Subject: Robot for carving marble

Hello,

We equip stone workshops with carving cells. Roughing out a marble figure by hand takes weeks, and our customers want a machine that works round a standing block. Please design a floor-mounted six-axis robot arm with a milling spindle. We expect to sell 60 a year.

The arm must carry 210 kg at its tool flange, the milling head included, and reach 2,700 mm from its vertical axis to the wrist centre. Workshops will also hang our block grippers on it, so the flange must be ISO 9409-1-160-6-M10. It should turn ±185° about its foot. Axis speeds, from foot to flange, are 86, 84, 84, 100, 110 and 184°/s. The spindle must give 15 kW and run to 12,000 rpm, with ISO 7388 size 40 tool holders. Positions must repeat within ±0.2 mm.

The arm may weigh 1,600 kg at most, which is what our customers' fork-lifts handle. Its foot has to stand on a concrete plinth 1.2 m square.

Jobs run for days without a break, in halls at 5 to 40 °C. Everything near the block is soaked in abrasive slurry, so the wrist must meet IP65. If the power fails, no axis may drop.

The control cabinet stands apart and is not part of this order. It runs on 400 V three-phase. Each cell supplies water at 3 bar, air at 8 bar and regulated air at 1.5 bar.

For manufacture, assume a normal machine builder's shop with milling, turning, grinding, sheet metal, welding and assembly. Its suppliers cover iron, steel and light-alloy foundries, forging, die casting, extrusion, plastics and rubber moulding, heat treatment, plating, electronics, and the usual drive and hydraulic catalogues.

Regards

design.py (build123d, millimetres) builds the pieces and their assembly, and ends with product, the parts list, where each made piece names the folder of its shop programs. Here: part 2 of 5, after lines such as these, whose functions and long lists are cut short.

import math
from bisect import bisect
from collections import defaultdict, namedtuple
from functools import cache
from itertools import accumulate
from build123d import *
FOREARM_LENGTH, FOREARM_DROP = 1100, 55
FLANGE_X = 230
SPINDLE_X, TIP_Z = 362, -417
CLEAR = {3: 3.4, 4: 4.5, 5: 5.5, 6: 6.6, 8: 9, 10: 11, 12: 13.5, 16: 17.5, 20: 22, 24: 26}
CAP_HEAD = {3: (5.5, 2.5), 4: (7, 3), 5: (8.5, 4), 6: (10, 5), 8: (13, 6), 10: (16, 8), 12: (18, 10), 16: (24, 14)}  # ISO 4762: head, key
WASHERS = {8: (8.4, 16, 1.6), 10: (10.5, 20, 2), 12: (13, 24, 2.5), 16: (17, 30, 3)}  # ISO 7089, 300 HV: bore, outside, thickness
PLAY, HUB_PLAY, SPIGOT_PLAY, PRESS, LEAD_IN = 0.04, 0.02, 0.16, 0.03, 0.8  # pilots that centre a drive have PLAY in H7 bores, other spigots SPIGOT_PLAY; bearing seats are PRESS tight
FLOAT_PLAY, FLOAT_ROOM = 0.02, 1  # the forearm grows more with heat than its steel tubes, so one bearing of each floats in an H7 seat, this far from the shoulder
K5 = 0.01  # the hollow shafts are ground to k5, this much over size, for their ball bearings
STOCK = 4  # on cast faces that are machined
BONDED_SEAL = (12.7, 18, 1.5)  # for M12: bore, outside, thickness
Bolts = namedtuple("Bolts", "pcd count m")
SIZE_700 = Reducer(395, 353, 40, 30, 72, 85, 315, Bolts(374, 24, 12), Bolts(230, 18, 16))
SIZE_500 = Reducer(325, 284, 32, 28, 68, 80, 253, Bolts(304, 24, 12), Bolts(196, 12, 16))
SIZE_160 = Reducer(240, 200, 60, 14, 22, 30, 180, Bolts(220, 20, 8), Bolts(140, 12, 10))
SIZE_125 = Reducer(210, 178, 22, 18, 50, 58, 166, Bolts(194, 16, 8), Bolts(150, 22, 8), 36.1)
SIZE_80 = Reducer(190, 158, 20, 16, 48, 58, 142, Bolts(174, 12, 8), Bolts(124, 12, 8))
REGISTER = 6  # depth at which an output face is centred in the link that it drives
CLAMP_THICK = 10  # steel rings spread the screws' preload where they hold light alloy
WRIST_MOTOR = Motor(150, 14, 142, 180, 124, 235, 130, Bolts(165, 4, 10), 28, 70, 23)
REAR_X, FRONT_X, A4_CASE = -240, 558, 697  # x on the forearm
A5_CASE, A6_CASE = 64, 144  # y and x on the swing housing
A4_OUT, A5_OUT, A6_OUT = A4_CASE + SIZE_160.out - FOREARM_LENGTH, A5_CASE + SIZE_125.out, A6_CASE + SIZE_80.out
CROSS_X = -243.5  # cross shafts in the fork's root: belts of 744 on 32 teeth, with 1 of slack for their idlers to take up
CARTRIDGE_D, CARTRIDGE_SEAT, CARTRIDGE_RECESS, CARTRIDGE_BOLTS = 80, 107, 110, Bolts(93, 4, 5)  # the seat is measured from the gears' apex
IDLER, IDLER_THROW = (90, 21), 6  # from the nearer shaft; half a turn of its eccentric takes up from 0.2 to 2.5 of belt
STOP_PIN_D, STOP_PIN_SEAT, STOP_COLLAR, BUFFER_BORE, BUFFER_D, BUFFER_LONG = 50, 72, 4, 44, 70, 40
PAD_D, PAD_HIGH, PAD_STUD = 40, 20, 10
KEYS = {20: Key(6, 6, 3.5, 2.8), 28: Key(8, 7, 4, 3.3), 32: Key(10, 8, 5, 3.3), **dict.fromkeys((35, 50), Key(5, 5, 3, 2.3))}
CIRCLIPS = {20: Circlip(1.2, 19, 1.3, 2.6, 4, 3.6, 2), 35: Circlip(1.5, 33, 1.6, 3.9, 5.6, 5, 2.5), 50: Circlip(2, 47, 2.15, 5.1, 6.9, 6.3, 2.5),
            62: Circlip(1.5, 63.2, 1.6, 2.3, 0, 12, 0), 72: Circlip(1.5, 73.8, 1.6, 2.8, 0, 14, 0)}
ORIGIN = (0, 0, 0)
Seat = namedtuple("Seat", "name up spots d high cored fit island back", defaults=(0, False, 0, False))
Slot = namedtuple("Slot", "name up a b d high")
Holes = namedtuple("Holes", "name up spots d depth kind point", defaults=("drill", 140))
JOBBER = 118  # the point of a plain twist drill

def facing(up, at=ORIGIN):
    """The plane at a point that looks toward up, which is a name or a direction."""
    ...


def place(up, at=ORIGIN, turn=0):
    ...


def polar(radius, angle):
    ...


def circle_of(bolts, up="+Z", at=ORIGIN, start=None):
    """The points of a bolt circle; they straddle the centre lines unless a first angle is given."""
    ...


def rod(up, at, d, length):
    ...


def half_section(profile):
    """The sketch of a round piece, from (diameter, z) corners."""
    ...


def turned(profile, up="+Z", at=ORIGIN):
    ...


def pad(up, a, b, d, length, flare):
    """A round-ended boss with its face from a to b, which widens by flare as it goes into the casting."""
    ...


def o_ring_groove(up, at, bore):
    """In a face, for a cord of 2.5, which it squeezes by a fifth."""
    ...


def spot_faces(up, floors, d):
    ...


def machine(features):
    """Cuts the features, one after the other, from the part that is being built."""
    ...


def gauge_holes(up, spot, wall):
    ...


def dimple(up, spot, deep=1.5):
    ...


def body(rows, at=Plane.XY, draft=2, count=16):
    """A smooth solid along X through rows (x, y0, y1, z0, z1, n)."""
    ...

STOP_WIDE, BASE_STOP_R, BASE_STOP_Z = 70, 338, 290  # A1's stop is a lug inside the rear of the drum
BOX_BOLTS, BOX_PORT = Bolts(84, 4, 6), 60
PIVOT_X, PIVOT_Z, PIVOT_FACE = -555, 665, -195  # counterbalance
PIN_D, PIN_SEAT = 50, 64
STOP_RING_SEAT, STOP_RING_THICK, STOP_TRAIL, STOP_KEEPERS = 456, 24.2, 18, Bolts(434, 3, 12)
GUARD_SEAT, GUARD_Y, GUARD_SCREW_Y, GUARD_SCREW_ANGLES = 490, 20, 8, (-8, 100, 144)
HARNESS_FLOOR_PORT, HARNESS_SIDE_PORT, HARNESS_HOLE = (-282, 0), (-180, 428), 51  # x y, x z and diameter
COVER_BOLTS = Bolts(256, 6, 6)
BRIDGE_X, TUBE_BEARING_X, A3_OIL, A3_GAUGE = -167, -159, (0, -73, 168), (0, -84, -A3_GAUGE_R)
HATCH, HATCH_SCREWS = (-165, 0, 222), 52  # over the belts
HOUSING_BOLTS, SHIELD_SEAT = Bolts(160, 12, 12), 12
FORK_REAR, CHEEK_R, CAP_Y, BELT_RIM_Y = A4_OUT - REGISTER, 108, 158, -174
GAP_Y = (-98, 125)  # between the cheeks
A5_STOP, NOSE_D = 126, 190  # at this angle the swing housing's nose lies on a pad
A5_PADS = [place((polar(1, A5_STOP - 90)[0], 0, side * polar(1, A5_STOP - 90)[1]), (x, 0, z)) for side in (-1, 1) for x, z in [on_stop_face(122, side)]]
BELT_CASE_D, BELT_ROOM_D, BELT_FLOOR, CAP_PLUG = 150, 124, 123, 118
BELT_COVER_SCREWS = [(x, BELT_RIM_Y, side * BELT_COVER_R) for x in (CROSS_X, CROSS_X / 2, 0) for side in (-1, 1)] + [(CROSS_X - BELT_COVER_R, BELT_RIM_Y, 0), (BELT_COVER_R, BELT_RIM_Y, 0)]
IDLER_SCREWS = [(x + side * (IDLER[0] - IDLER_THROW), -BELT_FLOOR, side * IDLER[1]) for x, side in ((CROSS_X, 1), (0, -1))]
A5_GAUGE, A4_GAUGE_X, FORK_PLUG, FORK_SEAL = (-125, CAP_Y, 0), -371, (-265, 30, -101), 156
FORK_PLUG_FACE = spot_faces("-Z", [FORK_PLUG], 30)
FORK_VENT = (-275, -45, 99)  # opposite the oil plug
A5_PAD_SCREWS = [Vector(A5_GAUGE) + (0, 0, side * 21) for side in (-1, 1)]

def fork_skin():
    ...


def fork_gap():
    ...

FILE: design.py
@cache
def fork_room():  # gear chamber; its rear wall parts it from A4's oil, so the cartridge's threads there are blind
    with BuildPart() as room:
        add(body([(-330, -82, 92, -84, 84, 2.5), (-290, -86, 108, -86, 86, 3.4), (-240, -86, 120, -84, 84, 4), (-210, -86, 122, -56, 56, 5), (-187, -86, 122, -22, 22, 5)], count=10))
        add(rod("-X", (-320, 0, 0), CARTRIDGE_D - 2 * STOCK, 110))
        add(rod("-Y", (CROSS_X, -60, 0), CARTRIDGE_D - 2 * STOCK, 80))
        add(pad("+Y", (CROSS_X, -BELT_FLOOR - STOCK, 0), (0, -BELT_FLOOR - STOCK, 0), BELT_ROOM_D - 10, 70, 3))
        add([rod("-Y", (x, -CARTRIDGE_SEAT - STOCK, 0), CARTRIDGE_RECESS - 2 * STOCK, 20) for x in (CROSS_X, 0)])
        add(rod("-X", (CROSS_X - CARTRIDGE_SEAT - STOCK, 0, 0), CARTRIDGE_RECESS - 2 * STOCK, 60))
    return room.part


FORK_CUTS = [
    Seat("cap face", "+Y", [(0, CAP_Y, 0)], 202, STOCK + 2, 106),
    Seat("cap bore", "+Y", [(0, A5_OUT - 6, 0)], CAP_PLUG, CAP_Y - A5_OUT + 6, 106, True),
    Seat("A5 output face", "+Y", [(0, A5_OUT, 0)], 178, 8, CAP_PLUG, back=True),
    Holes("A5 output screws", "+Y", circle_of(SIZE_125.out_bolts, "+Y", (0, CAP_Y, 0)), CLEAR[8], 42),
    Slot("gauge face", "+Y", Vector(A5_GAUGE) - (0, 0, 16), Vector(A5_GAUGE) + (0, 0, 16), 36, STOCK + 2),
    *gauge_holes("+Y", A5_GAUGE, CAP_Y - GAP_Y[1] + 1),
    Holes("screws beside the gauge", "+Y", A5_PAD_SCREWS, 4, 12, "tap"),
    dimple("-Y", (A4_GAUGE_X, -98, 0), 4),
    *[Holes("stop pad", tuple(at.z_axis.direction), [at.position], 8, PAD_STUD + 2, "tap") for at in A5_PADS],
    Slot("belt case rim", "-Y", (CROSS_X, BELT_RIM_Y, 0), (0, BELT_RIM_Y, 0), BELT_CASE_D + 8, STOCK + 2),
    Slot("belt case", "-Y", (CROSS_X, -BELT_FLOOR, 0), (0, -BELT_FLOOR, 0), BELT_ROOM_D, -BELT_RIM_Y - BELT_FLOOR),
    Seat("cartridge recesses", "-Y", [(x, -CARTRIDGE_SEAT, 0) for x in (CROSS_X, 0)], CARTRIDGE_RECESS, BELT_FLOOR - CARTRIDGE_SEAT),
    Holes("idler screws", "-Y", IDLER_SCREWS, 8, 15, "tap"),
    Seat("cross cartridge bore", "-Y", [(CROSS_X, -78, 0)], CARTRIDGE_D, CARTRIDGE_SEAT - 78, 58, True),
    Seat("trunnion cartridge bore", "-Y", [(0, -94, 0)], CARTRIDGE_D, CARTRIDGE_SEAT - 94, 0, True),
    Holes("cartridge screws", "-Y", [p for x in (CROSS_X, 0) for p in circle_of(CARTRIDGE_BOLTS, "-Y", (x, -CARTRIDGE_SEAT, 0))], 5, 13, "tap"),
    Holes("cover screws", "-Y", BELT_COVER_SCREWS, 5, 11, "tap"),
    Seat("rear face", "-X", [(FORK_REAR, 0, 0)], 214, STOCK + 2, 58),
    Seat("A4 register", "-X", [(A4_OUT, 0, 0)], SIZE_160.face, REGISTER, 58, True),
    o_ring_groove("-X", (A4_OUT, 0, 0), FORK_SEAL),
    Seat("cartridge recess", "-X", [(CROSS_X - CARTRIDGE_SEAT, 0, 0)], CARTRIDGE_RECESS, CROSS_X - CARTRIDGE_SEAT - A4_OUT, 58),
    Seat("rear cartridge bore", "-X", [(CROSS_X - 82, 0, 0)], CARTRIDGE_D, CARTRIDGE_SEAT - 82, 58, True),
    Holes("rear cartridge screws", "-X", circle_of(CARTRIDGE_BOLTS, "-X", (CROSS_X - CARTRIDGE_SEAT, 0, 0)), 5, 13, "tap"),
    Holes("A4 output screws", "-X", circle_of(SIZE_160.out_bolts, "-X", (A4_OUT, 0, 0)), 10, 24, "tap"),
    Holes("oil plug", "+Z", [FORK_VENT], 10, 22, "fine"),
    FORK_PLUG_FACE,
    Holes("oil plug", "-Z", [FORK_PLUG], 16, 25, "fine")]


def make_wrist_fork():
    with BuildPart() as fork:
        add(fork_skin())
        add(fork_gap(), mode=Mode.SUBTRACT)
        add(fork_room(), mode=Mode.SUBTRACT)
        machine(FORK_CUTS)
    return fork.part


# ---------------------------------------------------------------- swing housing
SWING_D, SWING_LEFT, SWING_RIGHT = 230, 120, -92
A6_GAUGE, SWING_OIL, TRUNNION_SEAT = (156, 117, 0), (0, 10, -SWING_D / 2), 21
SWING_VENT = (*SWING_OIL[:2], SWING_D / 2)  # the A5 and A6 reducers share this oil room
A6_PAD = (126, 106, 18)
A6_PAD_SCREWS = [(*A6_PAD[:2], side * 24) for side in (-1, 1)]


@cache
def swing_skin():
    with BuildPart() as skin:
        with BuildSketch():
            with BuildLine():
                Polyline((SWING_D / 2, -10), (SWING_D / 2, SWING_LEFT + STOCK), (0, SWING_LEFT + STOCK), (0, SWING_RIGHT - STOCK), (58, SWING_RIGHT - STOCK))
                TangentArc((SWING_D / 2, -10), (58, SWING_RIGHT - STOCK), tangent=(0, -1))
            make_face()
        revolve(axis=Axis.Y)
        add(turned([(0, 20), (160, 20), (NOSE_D, 100), (NOSE_D, A6_CASE + STOCK), (0, A6_CASE + STOCK)], "+X"))
        add(pad("+Y", (*A6_PAD[:2], -A6_PAD[2]), A6_PAD, 30, 24, 3))
        add(pad("+Y", Vector(A6_GAUGE) - (32, 0, 0), A6_GAUGE, 26, 13, 2))  # it holds the A6 gauge over the tool flange
        add(Solid.make_loft([Wire.make_circle(d / 2, facing("+Y", (x, y, 0))) for d, x, y in ((8, -109, 80), (24, A5_GAUGE[0] + 4, SWING_LEFT + STOCK))]))  # lug under the A5 gauge
    return skin.part


@cache
def swing_room():
    with BuildPart() as room:
        add(turned([(0, -130), (84, -130), (84, -64), (112, -60), (160, -36), (168, 0), (168, A5_CASE + STOCK), (204, A5_CASE + STOCK), (204, 160), (0, 160)], "+Y"))
        add(turned([(0, 60), (72, 60), (72, 128), (148, 128), (148, 190), (0, 190)], "+X"))
    return room.part


SWING_CUTS = [
    Seat("skirt rim", "+Y", [(0, SWING_LEFT, 0)], SWING_D + 42, STOCK + 2, 198),
    Seat("scallops in the rim", "+Y", circle_of(SIZE_125.case_bolts._replace(pcd=SWING_D - 10), "+Y", (0, SWING_LEFT - 8, 0)), 16, 8),
    Seat("A5 case face", "+Y", [(0, A5_CASE, 0)], SIZE_125.od + 4, SWING_LEFT - A5_CASE, 164),
    Seat("A5 case bore", "+Y", [(0, A5_CASE - SIZE_125.spigot - 1, 0)], SIZE_125.pilot, SIZE_125.spigot + 1, 164, True),
    Holes("A5 case screws", "+Y", circle_of(SIZE_125.case_bolts, "+Y", (0, A5_CASE, 0)), 8, 20, "tap"),
    Holes("gauge thread", "+Y", [A6_GAUGE], 12, 17, "tap"),
    dimple("+Y", (A5_GAUGE[0], SWING_LEFT, 0)),
    Holes("oil plug", "-Z", [SWING_OIL], 10, 34, "fine"),
    Holes("oil plug", "+Z", [SWING_VENT], 10, 34, "fine"),
    Holes("screws beside the gauge", "+Y", A6_PAD_SCREWS, 4, 12, "tap"),
    Seat("trunnion face", "-Y", [(0, SWING_RIGHT, 0)], 140, STOCK + 2, 80),
    Seat("trunnion passage", "-Y", [(0, SWING_RIGHT + 32, 0)], 94, 32, 80),
    Seat("seat of the trunnion's bearing and seal", "-Y", [(0, SWING_RIGHT + TRUNNION_SEAT, 0)], 100 - PRESS, TRUNNION_SEAT, 94, True),
    Seat("A6 case face", "+X", [(A6_CASE, 0, 0)], 200, STOCK + 2, 142),
    Seat("A6 case bore", "+X", [(A6_CASE - SIZE_80.spigot - 2, 0, 0)], SIZE_80.pilot, SIZE_80.spigot + 2, 58, True),
    Seat("cartridge recess", "+X", [(CARTRIDGE_SEAT, 0, 0)], CARTRIDGE_RECESS, A6_CASE - SIZE_80.spigot - 2 - CARTRIDGE_SEAT, 58),
    Seat("cartridge bore", "+X", [(64, 0, 0)], CARTRIDGE_D, CARTRIDGE_SEAT - 64, 58, True),
    Holes("cartridge screws", "+X", circle_of(CARTRIDGE_BOLTS, "+X", (CARTRIDGE_SEAT, 0, 0)), 5, 13, "tap"),
    Holes("A6 case screws", "+X", circle_of(SIZE_80.case_bolts, "+X", (A6_CASE, 0, 0)), 8, 17, "tap")]


def make_swing_housing():
    with BuildPart() as swing:
        add(swing_skin())
        add(swing_room(), mode=Mode.SUBTRACT)
        machine(SWING_CUTS)
    return swing.part


# ---------------------------------------------------------------- turned pieces
# Round: the outside and the bore of a turned piece, each as (diameter, z) from the low end to the high one.
Round = namedtuple("Round", "outside bore edge", defaults=((), 0.5))
KEY_LONG = 20  # at their peaks A5's keys bear 67 MPa, A6's 47 and A4's 29
MOTOR_KEY_LONG = 32  # the A5 shaft is free to slide in its motor, so this key is held to 36 MPa


def contour(shape):
    """The closed half section, with every outer corner chamfered."""
    (_, low), (_, high) = shape.outside[0], shape.outside[-1]
    corners, out = [Vector(d / 2, z) for d, z in [*shape.outside, *(shape.bore or [(0, low), (0, high)])[::-1]]], []
    for before, corner, after in zip(corners[-1:] + corners, corners, corners[1:] + corners):
        a, b = (corner - before).normalized(), (after - corner).normalized()
        out += [corner - a * shape.edge, corner + b * shape.edge] if corner.X and a.cross(b).Z > 0.99 else [corner]
    return [(round(2 * p.X, 4), round(p.Y, 4)) for p in out]


def round_piece(shape, features=()):
    with BuildPart() as piece:
        revolve(half_section(contour(shape)), Axis.Z)
        machine(features)
    return piece.part


def keyways(d, places, long=KEY_LONG):
    key = KEYS.get(d)
    return [Slot("keyway", "+X", *((d / 2 - key.shaft, 0, z + side * (long - key.wide) / 2) for side in (-1, 1)), key.wide, key.shaft + 0.2) for z in places]


def clip_groove(d, z):
    return Pos(0, 0, z) * sleeve(CIRCLIPS[d].groove, d + 1, CIRCLIPS[d].slot)


def counterbored(name, up, spots, m, sunk, through, washer=False):
    floors = [tuple(Vector(spot) - facing(up).z_dir * sunk) for spot in spots]
    return [Seat("counterbores of the " + name, up, floors, (WASHERS[m][1] if washer else CAP_HEAD[m][0]) + 1.5, sunk), Holes(name, up, floors, CLEAR[m], through - sunk + 0.5)]


HOUSING_LONG, HOUSING_WEB = A4_CASE - FRONT_X, 18
HOUSING_SEALS = (136, 182)  # O-rings inside and outside the screws keep the oil in their holes from the belts and from the seam
WRIST_HOUSING = Round([(130 - SPIGOT_PLAY, -6), (130 - SPIGOT_PLAY, 0), (236, 0), (236, HOUSING_LONG)],  # its web holds the A4 tube's floating bearing and seal
                      [(72 + FLOAT_PLAY, -6), (72 + FLOAT_PLAY, 6 + FLOAT_ROOM), (66, 6 + FLOAT_ROOM), (66, 10), (72, 10), (72, HOUSING_WEB), (SIZE_160.pilot, HOUSING_WEB), (SIZE_160.pilot, HOUSING_LONG)], 1)
A4_DRAIN, WRIST_HOLDER, A4_OIL = (place((*polar(1, a), 0), (*polar(118, a), 66)) for a in (-45, 180, 255))
# The gauge arm lies in a slot of the housing, and reaches over the reducer's flange to the fork's neck
ARM_SIZE, ARM_CORNER, ARM_HIGH, ARM_FOOT, ARM_SUNK, ARM_SCREWS = (88, 24), 10, 19, 7, 6.5, [(-33, 0), (-13, 0)]
ARM_SEAT = Plane(origin=(-115, 0, HOUSING_LONG + 1), x_dir=(0, 0, 1), z_dir=(-1, 0, 0))
A4_GAUGE = (FOREARM_LENGTH + A4_GAUGE_X - FRONT_X - ARM_SEAT.origin.Z, 0, ARM_HIGH)
GAUGE_ARM_CUTS = [Slot("relief", "-Z", (23, -14, ARM_FOOT), (23, 14, ARM_FOOT), 50, ARM_FOOT), Holes("gauge thread", "+Z", [A4_GAUGE], 12, 16, "tap"),
                  *counterbored("screws", "+Z", [(x, y, ARM_HIGH) for x, y in ARM_SCREWS], 6, ARM_SUNK, ARM_HIGH)]
WRIST_HOUSING_CUTS = [Slot("seat of the gauge arm", "-X", *(ARM_SEAT.from_local_coords((x, 0)) for x in (-36, 0)), ARM_SIZE[1] + SPIGOT_PLAY, 3),
                      spot_faces("-X", [(WRIST_HOLDER * Pos(0, 0, -BONDED_SEAL[2])).position], 28),  # the thread of the holder's post ends in oil, so the post stands on a bonded seal
                      Holes("screws of the gauge arm", "-X", [ARM_SEAT.from_local_coords(spot) for spot in ARM_SCREWS], 6, 9, "tap"),
                      *[o_ring_groove("-Z", ORIGIN, bore) for bore in HOUSING_SEALS],
                      Holes("forearm screws", "-Z", circle_of(HOUSING_BOLTS), CLEAR[12], HOUSING_WEB + 1), Holes("A4 case screws", "+Z", circle_of(SIZE_160.case_bolts, at=(0, 0, HOUSING_LONG)), 8, 20, "tap"),
                      *[Holes(name, tuple(at.z_axis.direction), [at.position], *sizes) for name, at, *sizes in
                        (("conduit holder", WRIST_HOLDER, 12, 24, "tap"), ("drain plug", A4_DRAIN, 16, 22, "fine"), ("oil plug", A4_OIL, 10, 21, "fine"))]]


def make_wrist_housing():
    return round_piece(WRIST_HOUSING, WRIST_HOUSING_CUTS)


def make_gauge_arm():
    return block_piece(ARM_SIZE, ARM_CORNER, 0, ARM_HIGH, GAUGE_ARM_CUTS)


CAP_THICK, CAP_SUNK = 10, 6.5  # the cap is steel: it takes 330 MPa under the heads of the output screws, and passes 140 on to the fork
A5_CAP = Round([(CAP_PLUG - PLAY, A5_OUT - 4 - CAP_Y), (CAP_PLUG - PLAY, 0), (178, 0), (178, CAP_THICK)], edge=1)
A5_CAP_CUTS = [Seat("dished centre", "+Z", [(0, 0, CAP_THICK - 1.5)], 124, 1.5), Seat("inner dish", "+Z", [(0, 0, CAP_THICK - 2.5)], 84, 1),
               Seat("pocket", "-Z", [(0, 0, -4)], CAP_PLUG - 20, CAP_Y - A5_OUT),
               *counterbored("output screws", "+Z", circle_of(SIZE_125.out_bolts, at=(0, 0, CAP_THICK)), 8, CAP_SUNK, CAP_THICK)]


def make_a5_cap():
    return round_piece(A5_CAP, A5_CAP_CUTS)


# One cartridge carries each of the four large mitre gears; z is measured from the gears' apex
CARTRIDGE_TOP, CARTRIDGE_BEARINGS, CARTRIDGE_SEAL, CARTRIDGE_O_RING = CARTRIDGE_SEAT + 5, (61, 99), 115, 102
CARTRIDGE_FIT, CARTRIDGE_MOUTH, SPACER_ENDS = CARTRIDGE_D - 0.01, 56, (CARTRIDGE_BEARINGS[0] + 14, CARTRIDGE_BEARINGS[1])
CARTRIDGE = Round([(CARTRIDGE_FIT, CARTRIDGE_MOUTH), (CARTRIDGE_FIT, CARTRIDGE_O_RING - 1.7), (76, CARTRIDGE_O_RING - 1.7), (76, CARTRIDGE_O_RING + 1.7), (CARTRIDGE_FIT, CARTRIDGE_O_RING + 1.7), (CARTRIDGE_FIT, CARTRIDGE_SEAT),
                   (106, CARTRIDGE_SEAT), (106, CARTRIDGE_TOP), (72, CARTRIDGE_TOP), (72, 122)],
                  [(62 - PRESS / 2, CARTRIDGE_MOUTH), (62 - PRESS / 2, 113), (48, 113), (48, CARTRIDGE_SEAL), (52, CARTRIDGE_SEAL), (52, 122)], 0.4)
CARTRIDGE_GROOVE = Seat("snap ring groove", "+Z", [(0, 0, CARTRIDGE_BEARINGS[0])], CIRCLIPS[62].groove, CIRCLIPS[62].slot, 62, back=True)  # the ring holds the outer races and their spacer against the shoulder
CARTRIDGE_CUTS = [CARTRIDGE_GROOVE, Holes("flange screws", "+Z", circle_of(CARTRIDGE_BOLTS, at=(0, 0, CARTRIDGE_TOP)), CLEAR[5], 5.5)]
BEARING_SPACER = Round([(61.9, z) for z in SPACER_ENDS], [(56, z) for z in SPACER_ENDS], 0.3)
SHAFT_D, QUILL_D, TUBE_D = 20, 35, 50  # of the A5, A6 and A4 drives, one inside the other
NEEDLE_D, NEEDLE_WIDE, RING_WIDE = 26, 16, 4  # needle bearings, and the sealing rings between the shafts
LARGE_GEAR_Z, SMALL_GEAR_Z, PULLEY_WIDE = 39, 16, 24  # the fronts of the gears' hubs
INNER_BELT_Z, OUTER_BELT_Z = 135, 160  # middles of the A6 and A5 belts in the fork
QUILL_END, FRONT_NEEDLE = INNER_BELT_Z + PULLEY_WIDE / 2, LARGE_GEAR_Z + RING_WIDE
QUILL = Round([(QUILL_D + K5, LARGE_GEAR_Z), (QUILL_D + K5, QUILL_END)],
              [(NEEDLE_D, LARGE_GEAR_Z), (NEEDLE_D, FRONT_NEEDLE + NEEDLE_WIDE), (21, FRONT_NEEDLE + NEEDLE_WIDE), (21, QUILL_END - NEEDLE_WIDE), (NEEDLE_D, QUILL_END - NEEDLE_WIDE), (NEEDLE_D, QUILL_END)])
QUILL_KEYS, SMALL_GEAR_KEY = (51, INNER_BELT_Z), 28
QUILL_CLIPS = (SPACER_ENDS[0], SPACER_ENDS[1] - CIRCLIPS[QUILL_D].slot)  # two circlips between the inner races hold each hollow shaft both ways
# The seals' lips run at 5.5 to 10.7 m/s, on tracks that are induction hardened and then plunge ground.
TRACK_HRC, TRACK_DEEP, QUILL_TRACK = 56, 0.9, (CARTRIDGE_SEAL - 5, CARTRIDGE_SEAL + 7)
ECCENTRIC_COLLAR, ECCENTRIC_HIGH = 6, 18
ECCENTRIC = Round([(30, 0), (30, ECCENTRIC_COLLAR), (25.02, ECCENTRIC_COLLAR), (25.02, ECCENTRIC_HIGH)])
ECCENTRIC_CUTS = [Holes("clamp screw", "+Z", [(-IDLER_THROW, 0, ECCENTRIC_HIGH)], 8.2, ECCENTRIC_HIGH + 1), Holes("hole for a pin spanner", "+Z", [(7, 0, ECCENTRIC_HIGH)], 5, 8)]


def make_gear_cartridge():
    return round_piece(CARTRIDGE, CARTRIDGE_CUTS)


def make_bearing_spacer():
    return round_piece(BEARING_SPACER)


def make_quill():
    with BuildPart() as quill:
        add(round_piece(QUILL, keyways(QUILL_D, QUILL_KEYS)))
        add([clip_groove(QUILL_D, z) for z in QUILL_CLIPS], mode=Mode.SUBTRACT)
    return quill.part


def make_idler_eccentric():
    return round_piece(ECCENTRIC, ECCENTRIC_CUTS)


# Shafts of ground bar and precision tube. mouths: diameter and depth of the seat in each end; clips: where each circlip's groove begins; over: above the nominal size
Shaft = namedtuple("Shaft", "d bore start end keys seats mouths clips over", defaults=((), (None, None), (), 0))
MOTOR_FACE_Z = FOREARM_LENGTH + CROSS_X - REAR_X
A6_BELT_Z, A4_BELT_Z, A4_INPUT_Z = MOTOR_FACE_Z - 31, MOTOR_FACE_Z - 57, FOREARM_LENGTH + CROSS_X - A4_CASE + 44
TUBE_SEAL_D, TUBE_SEAL_WIDE, A4_SEAL_Z = 45, 7, FOREARM_LENGTH + CROSS_X - FRONT_X - HOUSING_WEB  # the seal between the tubes, and the place of the one round the outer tube
TUBE_BEARING_Z, SHIELD_BEARING, NEEDLE_DEEP = MOTOR_FACE_Z + REAR_X - TUBE_BEARING_X, 8, 90
A4_TUBE = Shaft(TUBE_D, 40, A4_INPUT_Z - 23, A4_BELT_Z + PULLEY_WIDE / 2, (A4_INPUT_Z, A4_BELT_Z), mouths=((TUBE_SEAL_D, TUBE_SEAL_WIDE + 1), None),
                clips=(TUBE_BEARING_Z - 12 - CIRCLIPS[TUBE_D].slot, TUBE_BEARING_Z), over=K5)
A6_TUBE = Shaft(QUILL_D, 24, LARGE_GEAR_Z, MOTOR_FACE_Z - SHIELD_BEARING, (QUILL_KEYS[0], A6_BELT_Z),
                [Holes("seat of the needle bearings", way, [(0, 0, z)], NEEDLE_D, NEEDLE_DEEP) for way, z in (("-Z", LARGE_GEAR_Z), ("+Z", MOTOR_FACE_Z - SHIELD_BEARING))], clips=QUILL_CLIPS, over=K5)
A4_TRACK, A6_TRACK = (A4_SEAL_Z - 8, A4_SEAL_Z + 10), (QUILL_TRACK[0], A4_TUBE.start + 2 * TUBE_SEAL_WIDE)
# The A5 shaft turns at up to 2,950 rpm. Clamped by two needle bearings in front, it would whirl at about 4,700.
QUILL_NEEDLES, TUBE_NEEDLES = (FRONT_NEEDLE, QUILL_END - NEEDLE_WIDE), (LARGE_GEAR_Z + NEEDLE_DEEP - NEEDLE_WIDE, FRONT_NEEDLE, A6_TUBE.end - NEEDLE_DEEP)
MOTOR_KEY_Z = MOTOR_FACE_Z + 15
A5_SHAFT = Shaft(SHAFT_D, 0, SMALL_GEAR_Z, MOTOR_FACE_Z + 35, (SMALL_GEAR_KEY,), keyways(SHAFT_D, [MOTOR_KEY_Z], MOTOR_KEY_LONG), clips=(A6_TUBE.end + 1,))
CROSS_SHAFT = Shaft(SHAFT_D, 0, SMALL_GEAR_Z, OUTER_BELT_Z + PULLEY_WIDE / 2, (SMALL_GEAR_KEY, OUTER_BELT_Z))
CENTRE_SHAFT = Shaft(SHAFT_D, 0, -84, OUTER_BELT_Z + PULLEY_WIDE / 2, (-66, OUTER_BELT_Z), clips=(LARGE_GEAR_Z - 1 - CIRCLIPS[SHAFT_D].slot,))
# The A6 tube and the A5 shaft are too long for the lathe and have no chamfers, so their seals go on over a fitting sleeve
# The ends of the A6 tube and of the quills are ground: the thrust washers run on them, and their length sets the inner shafts' end play.


def shaft_piece(shaft, edge=0):
    with BuildPart() as piece:
        with BuildSketch(Plane.XY.offset(shaft.start)):
            Circle((shaft.d + shaft.over) / 2)
            if shaft.bore:
                Circle(shaft.bore / 2, mode=Mode.SUBTRACT)
        extrude(amount=shaft.end - shaft.start)
        for mouth, way, z in zip(shaft.mouths, ("+Z", "-Z"), (shaft.start, shaft.end)):
            if mouth:
                add(rod(way, (0, 0, z), *mouth), mode=Mode.SUBTRACT)
        if edge:
            rims = piece.edges().group_by(Axis.Z)
            chamfer(rims[0] + rims[-1], edge)
        for z in shaft.clips:
            add(clip_groove(shaft.d, z), mode=Mode.SUBTRACT)
        machine([*keyways(shaft.d, shaft.keys), *shaft.seats])
    return piece.part


def make_a4_tube():
    return shaft_piece(A4_TUBE, LEAD_IN)


def make_a6_tube():
    return shaft_piece(A6_TUBE)


def make_a5_shaft():
    return shaft_piece(A5_SHAFT)


def make_cross_shaft():
    return shaft_piece(CROSS_SHAFT, LEAD_IN)


def make_centre_shaft():
    return shaft_piece(CENTRE_SHAFT, LEAD_IN)


# The shield carries the A6 tube's floating bearing, behind its pulley. It is pressed into the A5 motor's bore, under that motor's pilot; z runs forward from the motor's face
SHIELD = Round([(WRIST_MOTOR.pilot + PRESS, 4.1), (WRIST_MOTOR.pilot + PRESS, SHIELD_SEAT), (70, SHIELD_SEAT), (70, 18)],
               [(49, 4.1), (49, SHIELD_BEARING - FLOAT_ROOM), (55 + FLOAT_PLAY, SHIELD_BEARING - FLOAT_ROOM), (55 + FLOAT_PLAY, 18)])
SHIELD_CUTS = [Holes("windows for a puller and the belt gauge", "+Z", circle_of(Bolts(98, 4, 0), at=(0, 0, SHIELD_SEAT)), 20, 9)]


def make_bearing_shield():
    return round_piece(SHIELD, SHIELD_CUTS)


# Tool flange to ISO 9409-1-160-6-M10: pilot 100 H7, pin hole 10 H7
TOOL_BOLTS, TOOL_PILOT, FLANGE_THICK = Bolts(160, 6, 10), 100, FLANGE_X - A6_OUT
FLANGE_SKIRT = A6_CASE + 6 - FLANGE_X  # it covers the A6 reducer's screws
TOOL_FLANGE = Round([(200, FLANGE_SKIRT), (200, 0)], [(NOSE_D + 2, FLANGE_SKIRT), (NOSE_D + 2, -FLANGE_THICK - REGISTER), (SIZE_80.face, -FLANGE_THICK - REGISTER), (SIZE_80.face, -FLANGE_THICK),
                                                      (80, -FLANGE_THICK), (80, -8), (TOOL_PILOT, -8), (TOOL_PILOT, 0)], 1)
TOOL_FLANGE_CUTS = [*counterbored("output screws", "+Z", circle_of(SIZE_80.out_bolts), 8, 9, FLANGE_THICK), Holes("tool screws", "+Z", circle_of(TOOL_BOLTS), 10, 22, "tap"), Holes("pin hole", "+Z", [(TOOL_BOLTS.pcd / 2, 0, 0)], 10, 10, "ream"),
                    dimple("+X", (100, 0, A6_GAUGE[0] - FLANGE_X))]

def make_tool_flange():
    return round_piece(TOOL_FLANGE, TOOL_FLANGE_CUTS)


GAUGE = Round([(12, -10), (12, -3.5), (9.4, -3.5), (9.4, 0), (20, 0), (20, 6), (14, 6), (14, 14)], [(4, -10), (4, 14)])  # takes the mastering probe, and guides its stylus
ROLLER_WIDE, ROLLER_BORE = 34, 24
GUIDE_ROLLER = Round([(108, 0), (108, ROLLER_WIDE - 0.3)], [(ROLLER_BORE + 0.1, 0), (ROLLER_BORE + 0.1, ROLLER_WIDE - 0.3)], 1)


def make_gauge_cartridge():
    return round_piece(GAUGE)


def make_guide_disc():
    return round_piece(GUIDE_ROLLER)


# A3's peak torque pushes a pin with 54 kN: 150 MPa in its neck, and 97 at the mouth of its seat in the forearm, whose alloy yields at 165
PIN_PRESS = 0.07
PIN_HEAD_Z = STOP_COLLAR + BUFFER_LONG
STOP_PIN = Round([(STOP_PIN_D + PIN_PRESS, 2 - STOP_PIN_SEAT), (STOP_PIN_D + PIN_PRESS, 0), (58, 0), (58, STOP_COLLAR), (BUFFER_BORE, STOP_COLLAR),
                  (BUFFER_BORE, PIN_HEAD_Z), (BUFFER_BORE + 4, PIN_HEAD_Z), (BUFFER_BORE + 4, PIN_HEAD_Z + 4)], edge=LEAD_IN)


def make_stop_pin():
    return round_piece(STOP_PIN)


# ---------------------------------------------------------------- counterbalance; z runs from its pivot toward the crank pin
# With the link arm level the rod is 222 out and the oil at 200 bar: 38 kN, or 7.4 kN m on A2.
BORE, ROD_D, EYE_BORE, EYE_WIDE, EYE_THREAD, EYE_NECK, LOCK_NUT, PIN_COLLAR = 70, 50, 40, 28, 39, 90, 19.5, 4
BALANCE_Y = PIVOT_FACE - PIN_COLLAR - EYE_WIDE / 2 - 0.1
BLOCK, BARREL_FROM, BARREL_TO, HEAD_THICK, GLAND_THICK, SPIGOT = 100, 140, 470, 58, 18, 14
TIE_RODS, TIE_ROD_LONG, FLASK_OFFSET, HEAD_LONG = [(x, y) for x in (-36, 36) for y in (-36, 36)], 450, 105, 274
BARREL, BLOCK_CORNER, OIL_WAY_Z = Shaft(85, BORE, BARREL_FROM, BARREL_TO, ()), 10, BARREL_TO + 21
FILLING_PORT, BREATHER_PORT = (0, BLOCK / 2, BARREL_TO + 15), (0, BLOCK / 2, 120)
GALLERY, BUSH_D, BUSH_LONG, SEAL_D, PISTON_SEAL_Z = 28, 55, 20, 60, 14  # SEAL_D: outside the rod's seals, inside the piston's
PISTON = Round([(BORE - 0.06, 0), (BORE - 0.06, PISTON_SEAL_Z), (SEAL_D, PISTON_SEAL_Z), (SEAL_D, PISTON_SEAL_Z + 8), (BORE - 0.06, PISTON_SEAL_Z + 8), (BORE - 0.06, 35)],
               [(20.5, 0), (20.5, 30), (ROD_D + 2 * PLAY, 30), (ROD_D + 2 * PLAY, 35)], 0.3)
PISTON_CUTS = [Seat("O-ring groove", "+Z", [(0, 0, 28)], 35, 2, island=28)]
PISTON_ROD = Shaft(ROD_D, 0, 0, 415, (), [Holes("piston screw", "-Z", [ORIGIN], 20, 36, "tap"), Holes("rod end", "+Z", [(0, 0, 415)], EYE_THREAD, 66, "fine")])
PIN_TOP, PIN_FILLET = PIN_COLLAR + EYE_WIDE + 0.2, 1  # the journal is bent with 85 MPa, or about 175 in its ground fillet
PIVOT_PIN = Round([(PIN_D + PIN_PRESS, -PIN_SEAT), (PIN_D + PIN_PRESS, 0), (58, 0), (58, PIN_COLLAR), (EYE_BORE - PLAY, PIN_COLLAR), (EYE_BORE - PLAY, PIN_TOP)], edge=1)
PIVOT_PIN_CUTS = [Holes("thread for the keeper bolt, and for a puller", "+Z", [(0, 0, PIN_TOP)], 12, 26, "tap")]
REAR_BLOCK_CUTS = [Seat("barrel spigot", "+Z", [(0, 0, BARREL_FROM)], 150, SPIGOT, fit=True, island=BORE - SPIGOT_PLAY), Holes("tie rods", "-Z", [(x, y, EYE_NECK) for x, y in TIE_RODS], 12, 54, "tap"),
                   Holes("rod end", "-Z", [(0, 0, EYE_NECK)], EYE_THREAD, 70, "fine"),
                   Holes("air way", "+Z", [(0, 28, BARREL_FROM + SPIGOT)], 5, 36), Holes("breather", "+Y", [BREATHER_PORT], 10, 21, "fine")]
HEAD_BLOCK_CUTS = [Seat("barrel socket", "-Z", [(0, 0, BARREL_TO)], BARREL.d + 0.1, 6, fit=True), Seat("O-ring groove", "-Z", [(0, 0, BARREL_TO + 2)], 81, 2, island=74),
                   Seat("oil gallery", "-Z", [(0, 0, BARREL_TO + GALLERY)], 62, GALLERY), Seat("seat of the rod bush", "-Z", [(0, 0, BARREL_TO + GALLERY + BUSH_LONG)], BUSH_D, BUSH_LONG, fit=True),
                   Seat("rod seal seat", "+Z", [(0, 0, BARREL_TO + HEAD_THICK - 8)], SEAL_D, 8, fit=True), Seat("rod passage", "+Z", [(0, 0, BARREL_TO + HEAD_THICK - 11)], ROD_D + 0.3, 3),
                   Holes("tie rods", "+Z", [(x, y, BARREL_TO + HEAD_THICK) for x, y in TIE_RODS], 13, HEAD_THICK + 7),
                   *[Holes(name, up, [(side * HEAD_LONG / 2, 0, OIL_WAY_Z)], *sizes) for name, *sizes in (("oil way", 10, 108), ("gauge and plug", 16, 14.5, "fine")) for up, side in (("+X", 1), ("-X", -1))],
                   Holes("filling valve", "+Y", [FILLING_PORT], 16, 25, "fine"), Holes("accumulator ports", "-Z", [(side * FLASK_OFFSET, 0, BARREL_TO - 6) for side in (-1, 1)], 24, 20, "fine")]
GLAND_CUTS = [Seat("wiper seat", "+Z", [(0, 0, GLAND_THICK - 7)], SEAL_D, 7, fit=True), Seat("rod passage", "-Z", [(0, 0, GLAND_THICK - 6)], ROD_D + 0.3, GLAND_THICK - 6),
              Holes("tie rods", "+Z", [(x, y, GLAND_THICK) for x, y in TIE_RODS], 13, GLAND_THICK + 1)]


def block_piece(size, corner, low, high, features):
    with BuildPart() as block:
        with BuildSketch(Plane.XY.offset(low)):
            RectangleRounded(*size, corner)
        extrude(amount=high - low)
        machine(features)
    return block.part


def make_barrel():
    return shaft_piece(BARREL)


def make_piston():
    return round_piece(PISTON, PISTON_CUTS)


def make_piston_rod():
    return shaft_piece(PISTON_ROD)


def make_pivot_pin():
    with BuildPart() as pin:
        add(round_piece(PIVOT_PIN, PIVOT_PIN_CUTS))
        fillet(pin.edges().filter_by(GeomType.CIRCLE).filter_by_position(Axis.Z, PIN_COLLAR - 0.1, PIN_COLLAR + 0.1).filter_by(lambda rim: abs(2 * rim.radius - EYE_BORE) < 1), PIN_FILLET)
    return pin.part


def make_rear_block():
    return block_piece((BLOCK, BLOCK), BLOCK_CORNER, EYE_NECK, BARREL_FROM + SPIGOT, REAR_BLOCK_CUTS)


def make_gland_plate():  # holds the rod seal in against 17 kN
    return block_piece((BLOCK, BLOCK), BLOCK_CORNER, 0, GLAND_THICK, GLAND_CUTS)


def make_head_block():
    return block_piece((HEAD_LONG, BLOCK), BLOCK_CORNER, BARREL_TO - 6, BARREL_TO + HEAD_THICK, HEAD_BLOCK_CUTS)


# ---------------------------------------------------------------- milling head; origin where the spindle crosses A6
BRACKET_D, BRACKET_LOW, BRACKET_HIGH, COLLAR_TOP, SPINDLE_D = 222, -102, 96, 120, 170
ADAPTER_SIZE, ADAPTER_THICK, ADAPTER_CORNER, ADAPTER_SUNK = (204, 190), 22, 28, 13  # washers hold the pressure under the plate's screws to 170 MPa
BRACKET_BACK = FLANGE_X + ADAPTER_THICK - SPINDLE_X
BRACKET_SCREWS, BRACKET_PINS = [(u, v) for u in (-87, 87) for v in (-72, 72)], [(-88, 30), (88, -30)]
# The first dowel places the bracket. The second only clocks it, in a slot that points at the first and is 2 longer than wide
PIN_SLOT_DEEP = 11
PIN_SLOT = [Vector(BRACKET_BACK + PIN_SLOT_DEEP, *BRACKET_PINS[1]) + Vector(0, *BRACKET_PINS[1]).normalized() * side for side in (-1, 1)]
SPINDLE_BOLTS, RING_BOLTS, NECK_BOLTS = Bolts(194, 8, 8), Bolts(178, 4, 6), Bolts(104, 4, 5)
COVER_D, COVER_RIM_D, COVER_SHEET, COVER_BEND, COVER_TOP, COVER_TOP_D = 198, 206, 2, 277, 418, 140
COVER_SCREWS = [place((*polar(1, a), 0), (*polar(COVER_RIM_D / 2, a), 108)) for a in range(0, 360, 60)]
TIE_POSTS, TIE_POST_HIGH = [place((*polar(1, a), 0), (*polar(COVER_D / 2, a), 184)) for a in (88, 290)], 20
# The room round the spindle stays dry: it leads the sealing air, which is always on, from the fitting on top to the spindle's port
AIR_INLET, AIR_PLUG, JACKET_SEALS = (-70, 88, 88), (BRACKET_BACK, 88, 50), (-85, 97)
BRACKET_CUTS = [
    Seat("flange face", "-Z", [(0, 0, BRACKET_LOW)], BRACKET_D + 8, STOCK + 2, 158),
    Seat("lower spindle seat", "-Z", [(0, 0, BRACKET_LOW + 44)], SPINDLE_D, 44, 158, True),
    Holes("spindle screws", "-Z", circle_of(SPINDLE_BOLTS, at=(0, 0, BRACKET_LOW)), 8, 18, "tap"),
    Seat("collar top", "+Z", [(0, 0, COLLAR_TOP)], BRACKET_D, STOCK + 2, 158),
    Seat("collar", "+Z", [(0, 0, BRACKET_HIGH)], 250, COLLAR_TOP - BRACKET_HIGH, fit=True, island=COVER_RIM_D - 2 * COVER_SHEET - 0.3),
    Seat("upper spindle seat", "+Z", [(0, 0, COLLAR_TOP - 44)], SPINDLE_D + 0.2, 44, 158, True),
    Seat("air inlet face", "+Z", [AIR_INLET], 16, 10),
    Slot("back face", "-X", (BRACKET_BACK, -30, 0), (BRACKET_BACK, 30, 0), 240, STOCK + 2),
    Holes("adapter screws", "-X", [(BRACKET_BACK, u, v) for u, v in BRACKET_SCREWS], 12, 24, "tap"),
    Holes("dowel", "-X", [(BRACKET_BACK, *BRACKET_PINS[0])], 10, 10.5, "ream"),
    Slot("dowel slot", "-X", *PIN_SLOT, 10 + 2 * PLAY, PIN_SLOT_DEEP),
    *[Holes("cover screw", tuple(at.z_axis.direction), [at.position], 5, 13, "tap") for at in COVER_SCREWS]]
AIR_CUTS = [Holes("air way", "+Z", [AIR_INLET], 6, 38), Holes("air way", "-X", [AIR_PLUG], 6, 78), Holes("air inlet", "+Z", [AIR_INLET], 10, 10, "fine"), Holes("plug", "-X", [AIR_PLUG], 10, 11, "fine")]
ADAPTER_CUTS = [Seat("pilot", "-Z", [ORIGIN], 270, 6, fit=True, island=TOOL_PILOT - SPIGOT_PLAY), Holes("flange pin", "-Z", [(TOOL_BOLTS.pcd / 2, 0, 0)], 10, 10.5, "ream"),
                *counterbored("tool screws", "+Z", circle_of(TOOL_BOLTS, at=(0, 0, ADAPTER_THICK)), 10, ADAPTER_SUNK, ADAPTER_THICK, washer=True),
                Holes("bracket screws", "+Z", [(u, v, ADAPTER_THICK) for u, v in BRACKET_SCREWS], CLEAR[12], ADAPTER_THICK + 0.5), Holes("dowels", "+Z", [(u, v, ADAPTER_THICK) for u, v in BRACKET_PINS], 10, 10, "ream")]


@cache
def bracket_skin():
    with BuildPart() as skin:
        add(turned([(0, BRACKET_LOW - STOCK), (BRACKET_D, BRACKET_LOW - STOCK), (BRACKET_D, BRACKET_HIGH + STOCK), (210, BRACKET_HIGH + STOCK), (210, COLLAR_TOP + STOCK), (0, COLLAR_TOP + STOCK)]))
        add(body([(BRACKET_BACK - STOCK, -103, 103, -95, 94, 8), (-8, -110, 110, -100, 95, 10)], count=2, draft=0))
    return skin.part


@cache
def bracket_room():
    return turned([(0, -150), (162, -150), (162, BRACKET_LOW + 34), (194, BRACKET_LOW + 42), (194, COLLAR_TOP - 44), (162, COLLAR_TOP - 34), (162, 170), (0, 170)])


def make_spindle_bracket():
    with BuildPart() as bracket:
        add(bracket_skin())
        add(bracket_room(), mode=Mode.SUBTRACT)
        machine([*BRACKET_CUTS, *AIR_CUTS])
    return bracket.part


def make_adapter_plate():
    return block_piece(ADAPTER_SIZE, ADAPTER_CORNER, -6, ADAPTER_THICK, ADAPTER_CUTS)


COVER_HOLE = 64
NECK_TOP, NECK_FLAT, FLAP_ANGLE, FLAP_THICK, FLAP_SCREWS = 464, 44.5, 30, 6, (436, 458)
COVER_HOLES = [*[Holes("cover screw", tuple(at.z_axis.direction), [at.position], 6.5, 4) for at in COVER_SCREWS],
               *[Holes("tie post", tuple(at.z_axis.direction), [at.position], CLEAR[5], 4) for at in TIE_POSTS],
               Holes("weep hole", (*polar(1, 210), 0), [(*polar(COVER_RIM_D / 2, 210), COLLAR_TOP + 1)], 4, 5),
               Holes("neck screws", "+Z", circle_of(NECK_BOLTS, at=(0, 0, COVER_TOP), start=FLAP_ANGLE + 45), CLEAR[5], 4)]


def cover_line(inset):
    """The cover's outline from its top hole down to the rim, inset from the outside."""
    corners = [(COVER_HOLE / 2, 0, COVER_TOP - inset), (COVER_TOP_D / 2 - 0.82 * inset, 0, COVER_TOP - inset), (COVER_D / 2 - inset, 0, COVER_BEND - 0.1 * inset),
               (COVER_D / 2 - inset, 0, COLLAR_TOP + 9 - 0.3 * inset), (COVER_RIM_D / 2 - inset, 0, COLLAR_TOP + 3 - 0.3 * inset), (COVER_RIM_D / 2 - inset, 0, BRACKET_HIGH + 0.5)]
    line = Wire.make_polygon(corners, close=False)
    for corner, radius in ((corners[1], 12), (corners[2], 300)):
        line = line.fillet_2d(radius - inset, [line.vertices().sort_by_distance(corner)[0]])
    return line


def make_spindle_cover():
    outer, inner = cover_line(0), cover_line(COVER_SHEET)
    rims = [Edge.make_line(outer.vertices().sort_by(axis)[0].center(), inner.vertices().sort_by(axis)[0].center()) for axis in (Axis.X, Axis.Z)]
    with BuildPart() as cover:
        revolve(Face(Wire([*outer.edges(), *inner.edges(), *rims])), Axis.Z)
        machine(COVER_HOLES)
    return cover.part


# The conduit's cuff is clamped behind a bead on the neck. A grommet in the neck's floor grips and seals each lead, over the plugs, and what the conduit brings drains out above it
NECK_SPIGOT, CUFF_LONG, NECK_HOLE, NECK_FLOOR, NECK_SEAL = 62, 18, 50, 10, 75
NECK = Round([(114, COVER_TOP), (114, COVER_TOP + 6), (92, COVER_TOP + 6), (92, NECK_TOP), (NECK_SPIGOT, NECK_TOP), (NECK_SPIGOT, NECK_TOP + CUFF_LONG - 4), (NECK_SPIGOT + 2, NECK_TOP + CUFF_LONG - 4), (NECK_SPIGOT + 2, NECK_TOP + CUFF_LONG)],
             [(NECK_HOLE, COVER_TOP), (NECK_HOLE, COVER_TOP + NECK_FLOOR), (NECK_HOLE + 5, COVER_TOP + NECK_FLOOR), (NECK_HOLE + 5, NECK_TOP + CUFF_LONG)])
NECK_HOLDER = place((*polar(1, 112), 0), (*polar(46, 112), 442))
NECK_CUTS = [o_ring_groove("-Z", (0, 0, COVER_TOP), NECK_SEAL), Holes("drain", "-X", [(-46, 0, COVER_TOP + NECK_FLOOR + 3)], 5, 19),
             *[Slot("flat for the flap", "+X", (NECK_FLAT, -14, z), (NECK_FLAT, 14, z), 23, 2) for z in FLAP_SCREWS],
             Holes("neck screws", "-Z", circle_of(NECK_BOLTS, at=(0, 0, COVER_TOP)), CLEAR[5], 6.5), Holes("flap screws", "+X", [(NECK_FLAT, 0, z) for z in FLAP_SCREWS], 5, 10, "tap"),
             Holes("hose holder", tuple(NECK_HOLDER.z_axis.direction), [NECK_HOLDER.position], 12, 24, "tap")]
RING_TOP, RING_LOW = BRACKET_LOW - 15, -152
SPINDLE_NOSE_D = 100
NOZZLE_RING = Round([(200, RING_LOW), (200, RING_TOP)], [(SPINDLE_NOSE_D + 0.2, RING_LOW), (SPINDLE_NOSE_D + 0.2, RING_TOP)], 1)
# All the water goes from the ring's inlet up through the spindle's own jacket, and comes back into the gallery that feeds the nozzles: at 3 bar about 16 l/min, which the motor's 2.3 kW of losses warm by 2 K
WATER_ANGLE, WATER_FEED_R, WATER_GALLERY_R, WATER_WAY, WATER_SEALS = 140, 90, 68, 8, (111, 156)
WATER_INLET, WATER_FEED = place((*polar(1, WATER_ANGLE), 0), (*polar(100, WATER_ANGLE), RING_TOP - 14)), (*polar(WATER_FEED_R, WATER_ANGLE), RING_TOP)
NOZZLE_ANGLES, NOZZLE_R, NOZZLE_AIM = (-10, 50, 110), 84, 17  # they point at the cutter's tip
NOZZLES = [Rot(0, 0, a) * Pos(NOZZLE_R, 0, RING_LOW + 3) * Rot(0, NOZZLE_AIM, 0) for a in NOZZLE_ANGLES]
NOZZLE_FEEDS = [Rot(0, 0, a) * Pos(WATER_GALLERY_R, 0, RING_TOP) * Rot(0, -50, 0) for a in NOZZLE_ANGLES]
RING_SCREWS = circle_of(RING_BOLTS, at=(0, 0, RING_LOW), start=0)
NOZZLE_RING_CUTS = [Seat("water gallery", "+Z", [(0, 0, RING_TOP - 20)], 2 * WATER_GALLERY_R + 13, 20, island=2 * WATER_GALLERY_R - 13),
                    *[o_ring_groove("+Z", (0, 0, RING_TOP), bore) for bore in WATER_SEALS], Seat("seat of the feed's O-ring", "+Z", [Vector(WATER_FEED) - (0, 0, 1.5)], 13, 1.5),
                    *counterbored("ring screws", "-Z", RING_SCREWS, 6, 10, RING_TOP - RING_LOW),
                    Holes("feed of the jacket", "+Z", [WATER_FEED], WATER_WAY, 14), *[Holes("feed from the gallery", tuple(at.z_axis.direction), [at.position], 5, 26) for at in NOZZLE_FEEDS],
                    Holes("water inlet", tuple(WATER_INLET.z_axis.direction), [WATER_INLET.position], 12, 11, "fine"),
                    *[Holes("nozzle", tuple(-at.z_axis.direction), [(at * Pos(0, 0, z)).position], *sizes) for at in NOZZLES for z, *sizes in ((-6, 15.5, 5.85, "drill", JOBBER), (0, 10, 15, "tap"))]]
NOZZLE = Round([(6.5, -43), (9, -21), (15, -19), (15, 0), (7.8, 2.15), (7.8, 5), (10, 5), (10, 12)], [(4.5, -43), (4.5, 12)], 0.3)  # its shoulder has the cone of the drilled seat


def make_conduit_neck():
    return round_piece(NECK, NECK_CUTS)


def make_nozzle_ring():
    return round_piece(NOZZLE_RING, NOZZLE_RING_CUTS)


def make_nozzle():
    return round_piece(NOZZLE)


# ---------------------------------------------------------------- terminal boxes and sheet pieces
BOX_SIZE, BOX_DEEP, BOX_WALL, BOX_CORNER, BOX_INSIDE_R, LID_THICK = (200, 146), 80, 10, 20, 12, 5
GASKET, SQUEEZED = 1.5, 1.2
LID_SCREWS = [(x, side * (BOX_SIZE[1] - BOX_WALL) / 2) for x in (-76, 0, 76) for side in (-1, 1)]
BOARD_SIZE, BOARD_THICK, BOARD_HOLE, BOARD_SCREWS, STANDOFF = (160, 110), 1.6, 36, [(x, y) for x in (-72, 72) for y in (-47, 47)], 10
BOARD_PLUGS = [(x, y) for x in (-62, 62) for y in (-28, 0, 28)] + [(0, 44)]  # six resolvers and the data cable
SOCKET_HOLE, SOCKET_BOLTS = 50, Bolts(74, 4, 4)
# The motor socket is a bulkhead housing of size 24 B: cut-out 112 x 35, screws 130 x 32.
MOTOR_SOCKET_Y, SPINDLE_SOCKET_Y, MOTOR_CUT_OUT, MOTOR_SOCKET_SCREWS = 36, -26, (112, 35), [(x, y) for x in (-65, 65) for y in (-16, 16)]
EARTH_BAR_SCREWS, EARTH_BAR_HIGH = BOARD_SCREWS[::2], 7
BOX_CUTS = [Seat("cable port", "-Z", [(0, 0, BOX_WALL + 1)], BOX_PORT, BOX_WALL + 1), Holes("box screws", "-Z", circle_of(BOX_BOLTS), CLEAR[6], BOX_WALL + 1),
            Holes("lid screws", "+Z", [(x, y, BOX_DEEP) for x, y in LID_SCREWS], 4, 12, "tap")]
STANDOFF_TAPS = Holes("standoffs", "+Z", [(x, y, BOX_WALL) for x, y in BOARD_SCREWS], 3, 6.8, "tap")


def make_terminal_box():
    with BuildPart() as box:
        with BuildSketch():
            RectangleRounded(*BOX_SIZE, BOX_CORNER)
        extrude(amount=BOX_DEEP)
        with BuildSketch(Plane.XY.offset(BOX_WALL)):
            RectangleRounded(BOX_SIZE[0] - 2 * BOX_WALL, BOX_SIZE[1] - 2 * BOX_WALL, BOX_INSIDE_R)
        extrude(amount=BOX_DEEP, mode=Mode.SUBTRACT)
        machine([*BOX_CUTS, STANDOFF_TAPS])
    return box.part


LID_TAPS = Holes("socket screws", "+Z", circle_of(SOCKET_BOLTS, at=(0, 0, LID_THICK)), 4, 7, "tap")
MOTOR_LID_TAPS = LID_TAPS._replace(spots=circle_of(SOCKET_BOLTS, at=(0, SPINDLE_SOCKET_Y, LID_THICK)) + [(x, y + MOTOR_SOCKET_Y, LID_THICK) for x, y in MOTOR_SOCKET_SCREWS])
EARTH_GLAND = Holes("gland of the earth wire", "+Z", [(66, -30, LID_THICK)], 16, 9, "fine")


def lid_plate(socket_y, *taps, cut_out=None):
    with BuildPart() as lid:
        with BuildSketch():
            RectangleRounded(*BOX_SIZE, BOX_CORNER)
            with Locations((0, socket_y)):
                Circle(SOCKET_HOLE / 2, mode=Mode.SUBTRACT)
            with Locations(*LID_SCREWS):
                Circle(2.5, mode=Mode.SUBTRACT)
            if cut_out:
                with Locations((0, MOTOR_SOCKET_Y)):
                    RectangleRounded(*cut_out, 3, mode=Mode.SUBTRACT)
        extrude(amount=LID_THICK)
        machine(taps)
    return lid.part


def make_box_lid():
    return lid_plate(0, LID_TAPS)


def make_motor_box_lid():
    return lid_plate(SPINDLE_SOCKET_Y, MOTOR_LID_TAPS, EARTH_GLAND, cut_out=MOTOR_CUT_OUT)


def make_box_gasket():
    with BuildPart() as gasket:
        with BuildSketch():
            RectangleRounded(*BOX_SIZE, BOX_CORNER)
            RectangleRounded(BOX_SIZE[0] - 2 * BOX_WALL, BOX_SIZE[1] - 2 * BOX_WALL, BOX_INSIDE_R, mode=Mode.SUBTRACT)
            with Locations(*LID_SCREWS):
                Circle(CLEAR[4] / 2, mode=Mode.SUBTRACT)
        extrude(amount=GASKET)
    return gasket.part


def make_resolver_board():
    with BuildPart() as board:
        with BuildSketch():
            Rectangle(*BOARD_SIZE)
            Circle(BOARD_HOLE / 2, mode=Mode.SUBTRACT)
            with Locations(*BOARD_SCREWS):
                Circle(1.6, mode=Mode.SUBTRACT)
        extrude(amount=BOARD_THICK)
    return board.part


SHEET = 3


def belt_case_plate(thick, opening=0):
    with BuildPart() as plate:
        with BuildSketch():
            with Locations((CROSS_X / 2, 0)):
                SlotCenterToCenter(-CROSS_X, BELT_CASE_D)
                if opening:
                    SlotCenterToCenter(-CROSS_X, opening, mode=Mode.SUBTRACT)
            with Locations(*[(x, z) for x, _, z in BELT_COVER_SCREWS]):
                Circle(CLEAR[5] / 2, mode=Mode.SUBTRACT)
        extrude(amount=thick)
    return plate.part


def make_belt_cover():
    return belt_case_plate(SHEET)


def make_belt_gasket():
    return belt_case_plate(GASKET, BELT_ROOM_D)


def make_crown_cover():
    with BuildPart() as cover:
        with BuildSketch():
            Circle(139)
            Circle(HARNESS_HOLE / 2, mode=Mode.SUBTRACT)
            with Locations(*circle_of(COVER_BOLTS)):
                Circle(CLEAR[6] / 2, mode=Mode.SUBTRACT)
        extrude(amount=SHEET)
    return cover.part


def clamp_holes(bolts):
    return Holes("screws", "+Z", circle_of(bolts, at=(0, 0, CLAMP_THICK)), CLEAR[bolts.m], CLAMP_THICK + 1)


def clamp_ring(bolts, outside):
    with BuildPart() as ring:
        with BuildSketch():
            Circle(outside / 2)
            Circle(bolts.pcd / 2 - 19, mode=Mode.SUBTRACT)
        extrude(amount=CLAMP_THICK)
        machine([clamp_holes(bolts)])
    return ring.part


def make_a2_clamp_ring():
    return clamp_ring(SIZE_700.out_bolts, 258)


def make_a3_clamp_ring():
    return clamp_ring(SIZE_500.out_bolts, 224)


def make_wrist_clamp_ring():
    return clamp_ring(HOUSING_BOLTS, 190)


def make_stop_ring():
    with BuildPart() as ring:
        with BuildSketch():
            Circle(STOP_RING_SEAT / 2 + 17)
            Rectangle(BASE_STOP_R + 31, STOP_WIDE, align=(Align.MIN, Align.CENTER))
            fillet(vertices().filter_by(lambda corner: abs(corner.Y) > 1), 3)
            Circle(STOP_RING_SEAT / 2 + 0.3, mode=Mode.SUBTRACT)
        extrude(amount=STOP_RING_THICK)
    return ring.part


def hatch_plate(thick, opening=0):
    with BuildPart() as plate:
        with BuildSketch():
            SlotCenterToCenter(72, 62, rotation=90)
            if opening:
                SlotCenterToCenter(40, opening, rotation=90, mode=Mode.SUBTRACT)
            with Locations((0, HATCH_SCREWS), (0, -HATCH_SCREWS)):
                Circle(CLEAR[6] / 2, mode=Mode.SUBTRACT)
        extrude(amount=thick)
    return plate.part


def make_hatch_cover():
    return hatch_plate(SHEET)


def make_hatch_gasket():
    return hatch_plate(GASKET, 42)


def make_hose_flap():
    with BuildPart() as flap:
        with BuildSketch():
            Polygon((-22, 426), (22, 426), (34, 498), (-8, 536), (-50, 516), (-42, 476), (-22, 472), align=None)
            fillet(vertices(), 4)
            with Locations(*[(0, z) for z in FLAP_SCREWS]):
                Circle(CLEAR[5] / 2, mode=Mode.SUBTRACT)
        extrude(amount=FLAP_THICK)
    return flap.part


GUARD_WIDE, GUARD_ANGLES, GUARD_STEP = 78, (-14, 150), 7  # its front end is stepped back by GUARD_STEP degrees over half the width
GUARD_HOLES = [Holes("guard screw", (*polar(1, a), 0), [(*polar(GUARD_SEAT / 2 + SHEET, a), GUARD_Y - GUARD_SCREW_Y)], 7, 5) for a in GUARD_SCREW_ANGLES]


def make_shoulder_guard():
    with BuildPart() as guard:
        for start, wide in ((GUARD_ANGLES[0], GUARD_WIDE / 2), (GUARD_ANGLES[0] + GUARD_STEP, GUARD_WIDE)):
            strip = half_section([(GUARD_SEAT, 0), (GUARD_SEAT + 2 * SHEET, 0), (GUARD_SEAT + 2 * SHEET, wide), (GUARD_SEAT, wide)])
            revolve(Rot(0, 0, start) * strip, Axis.Z, GUARD_ANGLES[1] - start)
        machine(GUARD_HOLES)
    return guard.part


# ---------------------------------------------------------------- bought parts
def revolved(profile):
    with BuildPart() as part:
        revolve(half_section(profile), Axis.Z)
    return part.part


def sleeve(bore, outside, high):
    return revolved([(bore, 0), (outside, 0), (outside, high), (bore, high)])


def lip_seal(shaft, outside, high):
    """As sold, tight on its shaft and in its bore. Its open side, at z = 0, faces the oil."""
    k = min(1, (outside - shaft) / 10)
    return revolved([(shaft + 2 * k, 0), (shaft - 1.4 * k, 1.5), (shaft + 2 * k, high), (outside + 0.3, high), (outside + 0.3, 0), (outside - 3 * k, 0), (outside - 3 * k, high - 2), (shaft + 5 * k, high - 2), (shaft + 5 * k, 0)])


def make_piston_seal():
    """A u-cup whose lips face +z."""
    return revolved([(SEAL_D, 0), (BORE - 0.4, 0), (BORE + 1, 6), (BORE - 1, 7), (BORE - 3, 7), (BORE - 5, 3.5), (SEAL_D + 3, 7), (SEAL_D - 0.8, 7)])


def circlip(d):
    """Sprung into its groove; it thins toward its lugs."""
    c = CIRCLIPS[d]
    floor, across = c.groove / 2, c.gap / 2 + c.hole
    eyes = [(side * across, -math.sqrt((floor + c.lug - c.hole) ** 2 - across ** 2)) for side in (-1, 1)]
    with BuildPart() as clip:
        with BuildSketch():
            with Locations((0, 0.2 * c.wide)):
                Circle(floor + 0.8 * c.wide)
            with Locations(*eyes):
                Circle(1.1 * c.hole)
                Circle(c.hole / 2, mode=Mode.SUBTRACT)
            Circle(floor, mode=Mode.SUBTRACT)
            Rectangle(c.gap, d, align=(Align.CENTER, Align.MAX), mode=Mode.SUBTRACT)
        extrude(amount=c.thick)
    return clip.part


def snap_ring(c):
    with BuildPart() as ring:
        with BuildSketch():
            Circle(c.groove / 2)
            Circle(c.groove / 2 - c.wide, mode=Mode.SUBTRACT)
            Rectangle(c.gap, c.groove, align=(Align.CENTER, Align.MAX), mode=Mode.SUBTRACT)
        extrude(amount=c.thick)
    return ring.part


def socketed(m, length, head, key, deep):
    """A thread below z = 0, a head through (diameter, z) corners, and a hexagon socket."""
    top = head[-1][1] if head else 0
    with BuildPart() as screw:
        revolve(half_section([(0, -length), (m, -length), (m, 0), *head, (0, top)]), Axis.Z)
        with BuildSketch(Plane.XY.offset(top)):
            RegularPolygon(key / 2, 6, major_radius=False)
        extrude(amount=-deep, mode=Mode.SUBTRACT)
    return screw.part


def cap_screw(m, length):
    head, key = CAP_HEAD[m]
    return socketed(m, length, [(head, 0), (head, m)], key, 0.55 * m)


def hexagon(flats, high, m, length=0, bore=0):
    """A hexagon on z = 0 with a stud below it, a bore in it, or both."""
    with BuildPart() as part:
        with BuildSketch():
            RegularPolygon(flats / 2, 6, major_radius=False)
        extrude(amount=high)
        if length:
            add(rod("-Z", ORIGIN, m, length))
        if bore:
            add(rod("-Z", (0, 0, high), m, bore), mode=Mode.SUBTRACT)
    return part.part


def o_ring(bore, cord):
    with BuildPart() as ring:
        Torus((bore + cord) / 2, cord / 2)
    return ring.part


BEARINGS = {"6005": (25, 47, 12), "6007": (35, 62, 14), "6907": (35, 55, 10), "6910": (50, 72, 12), "6816": (80, 100, 10)}
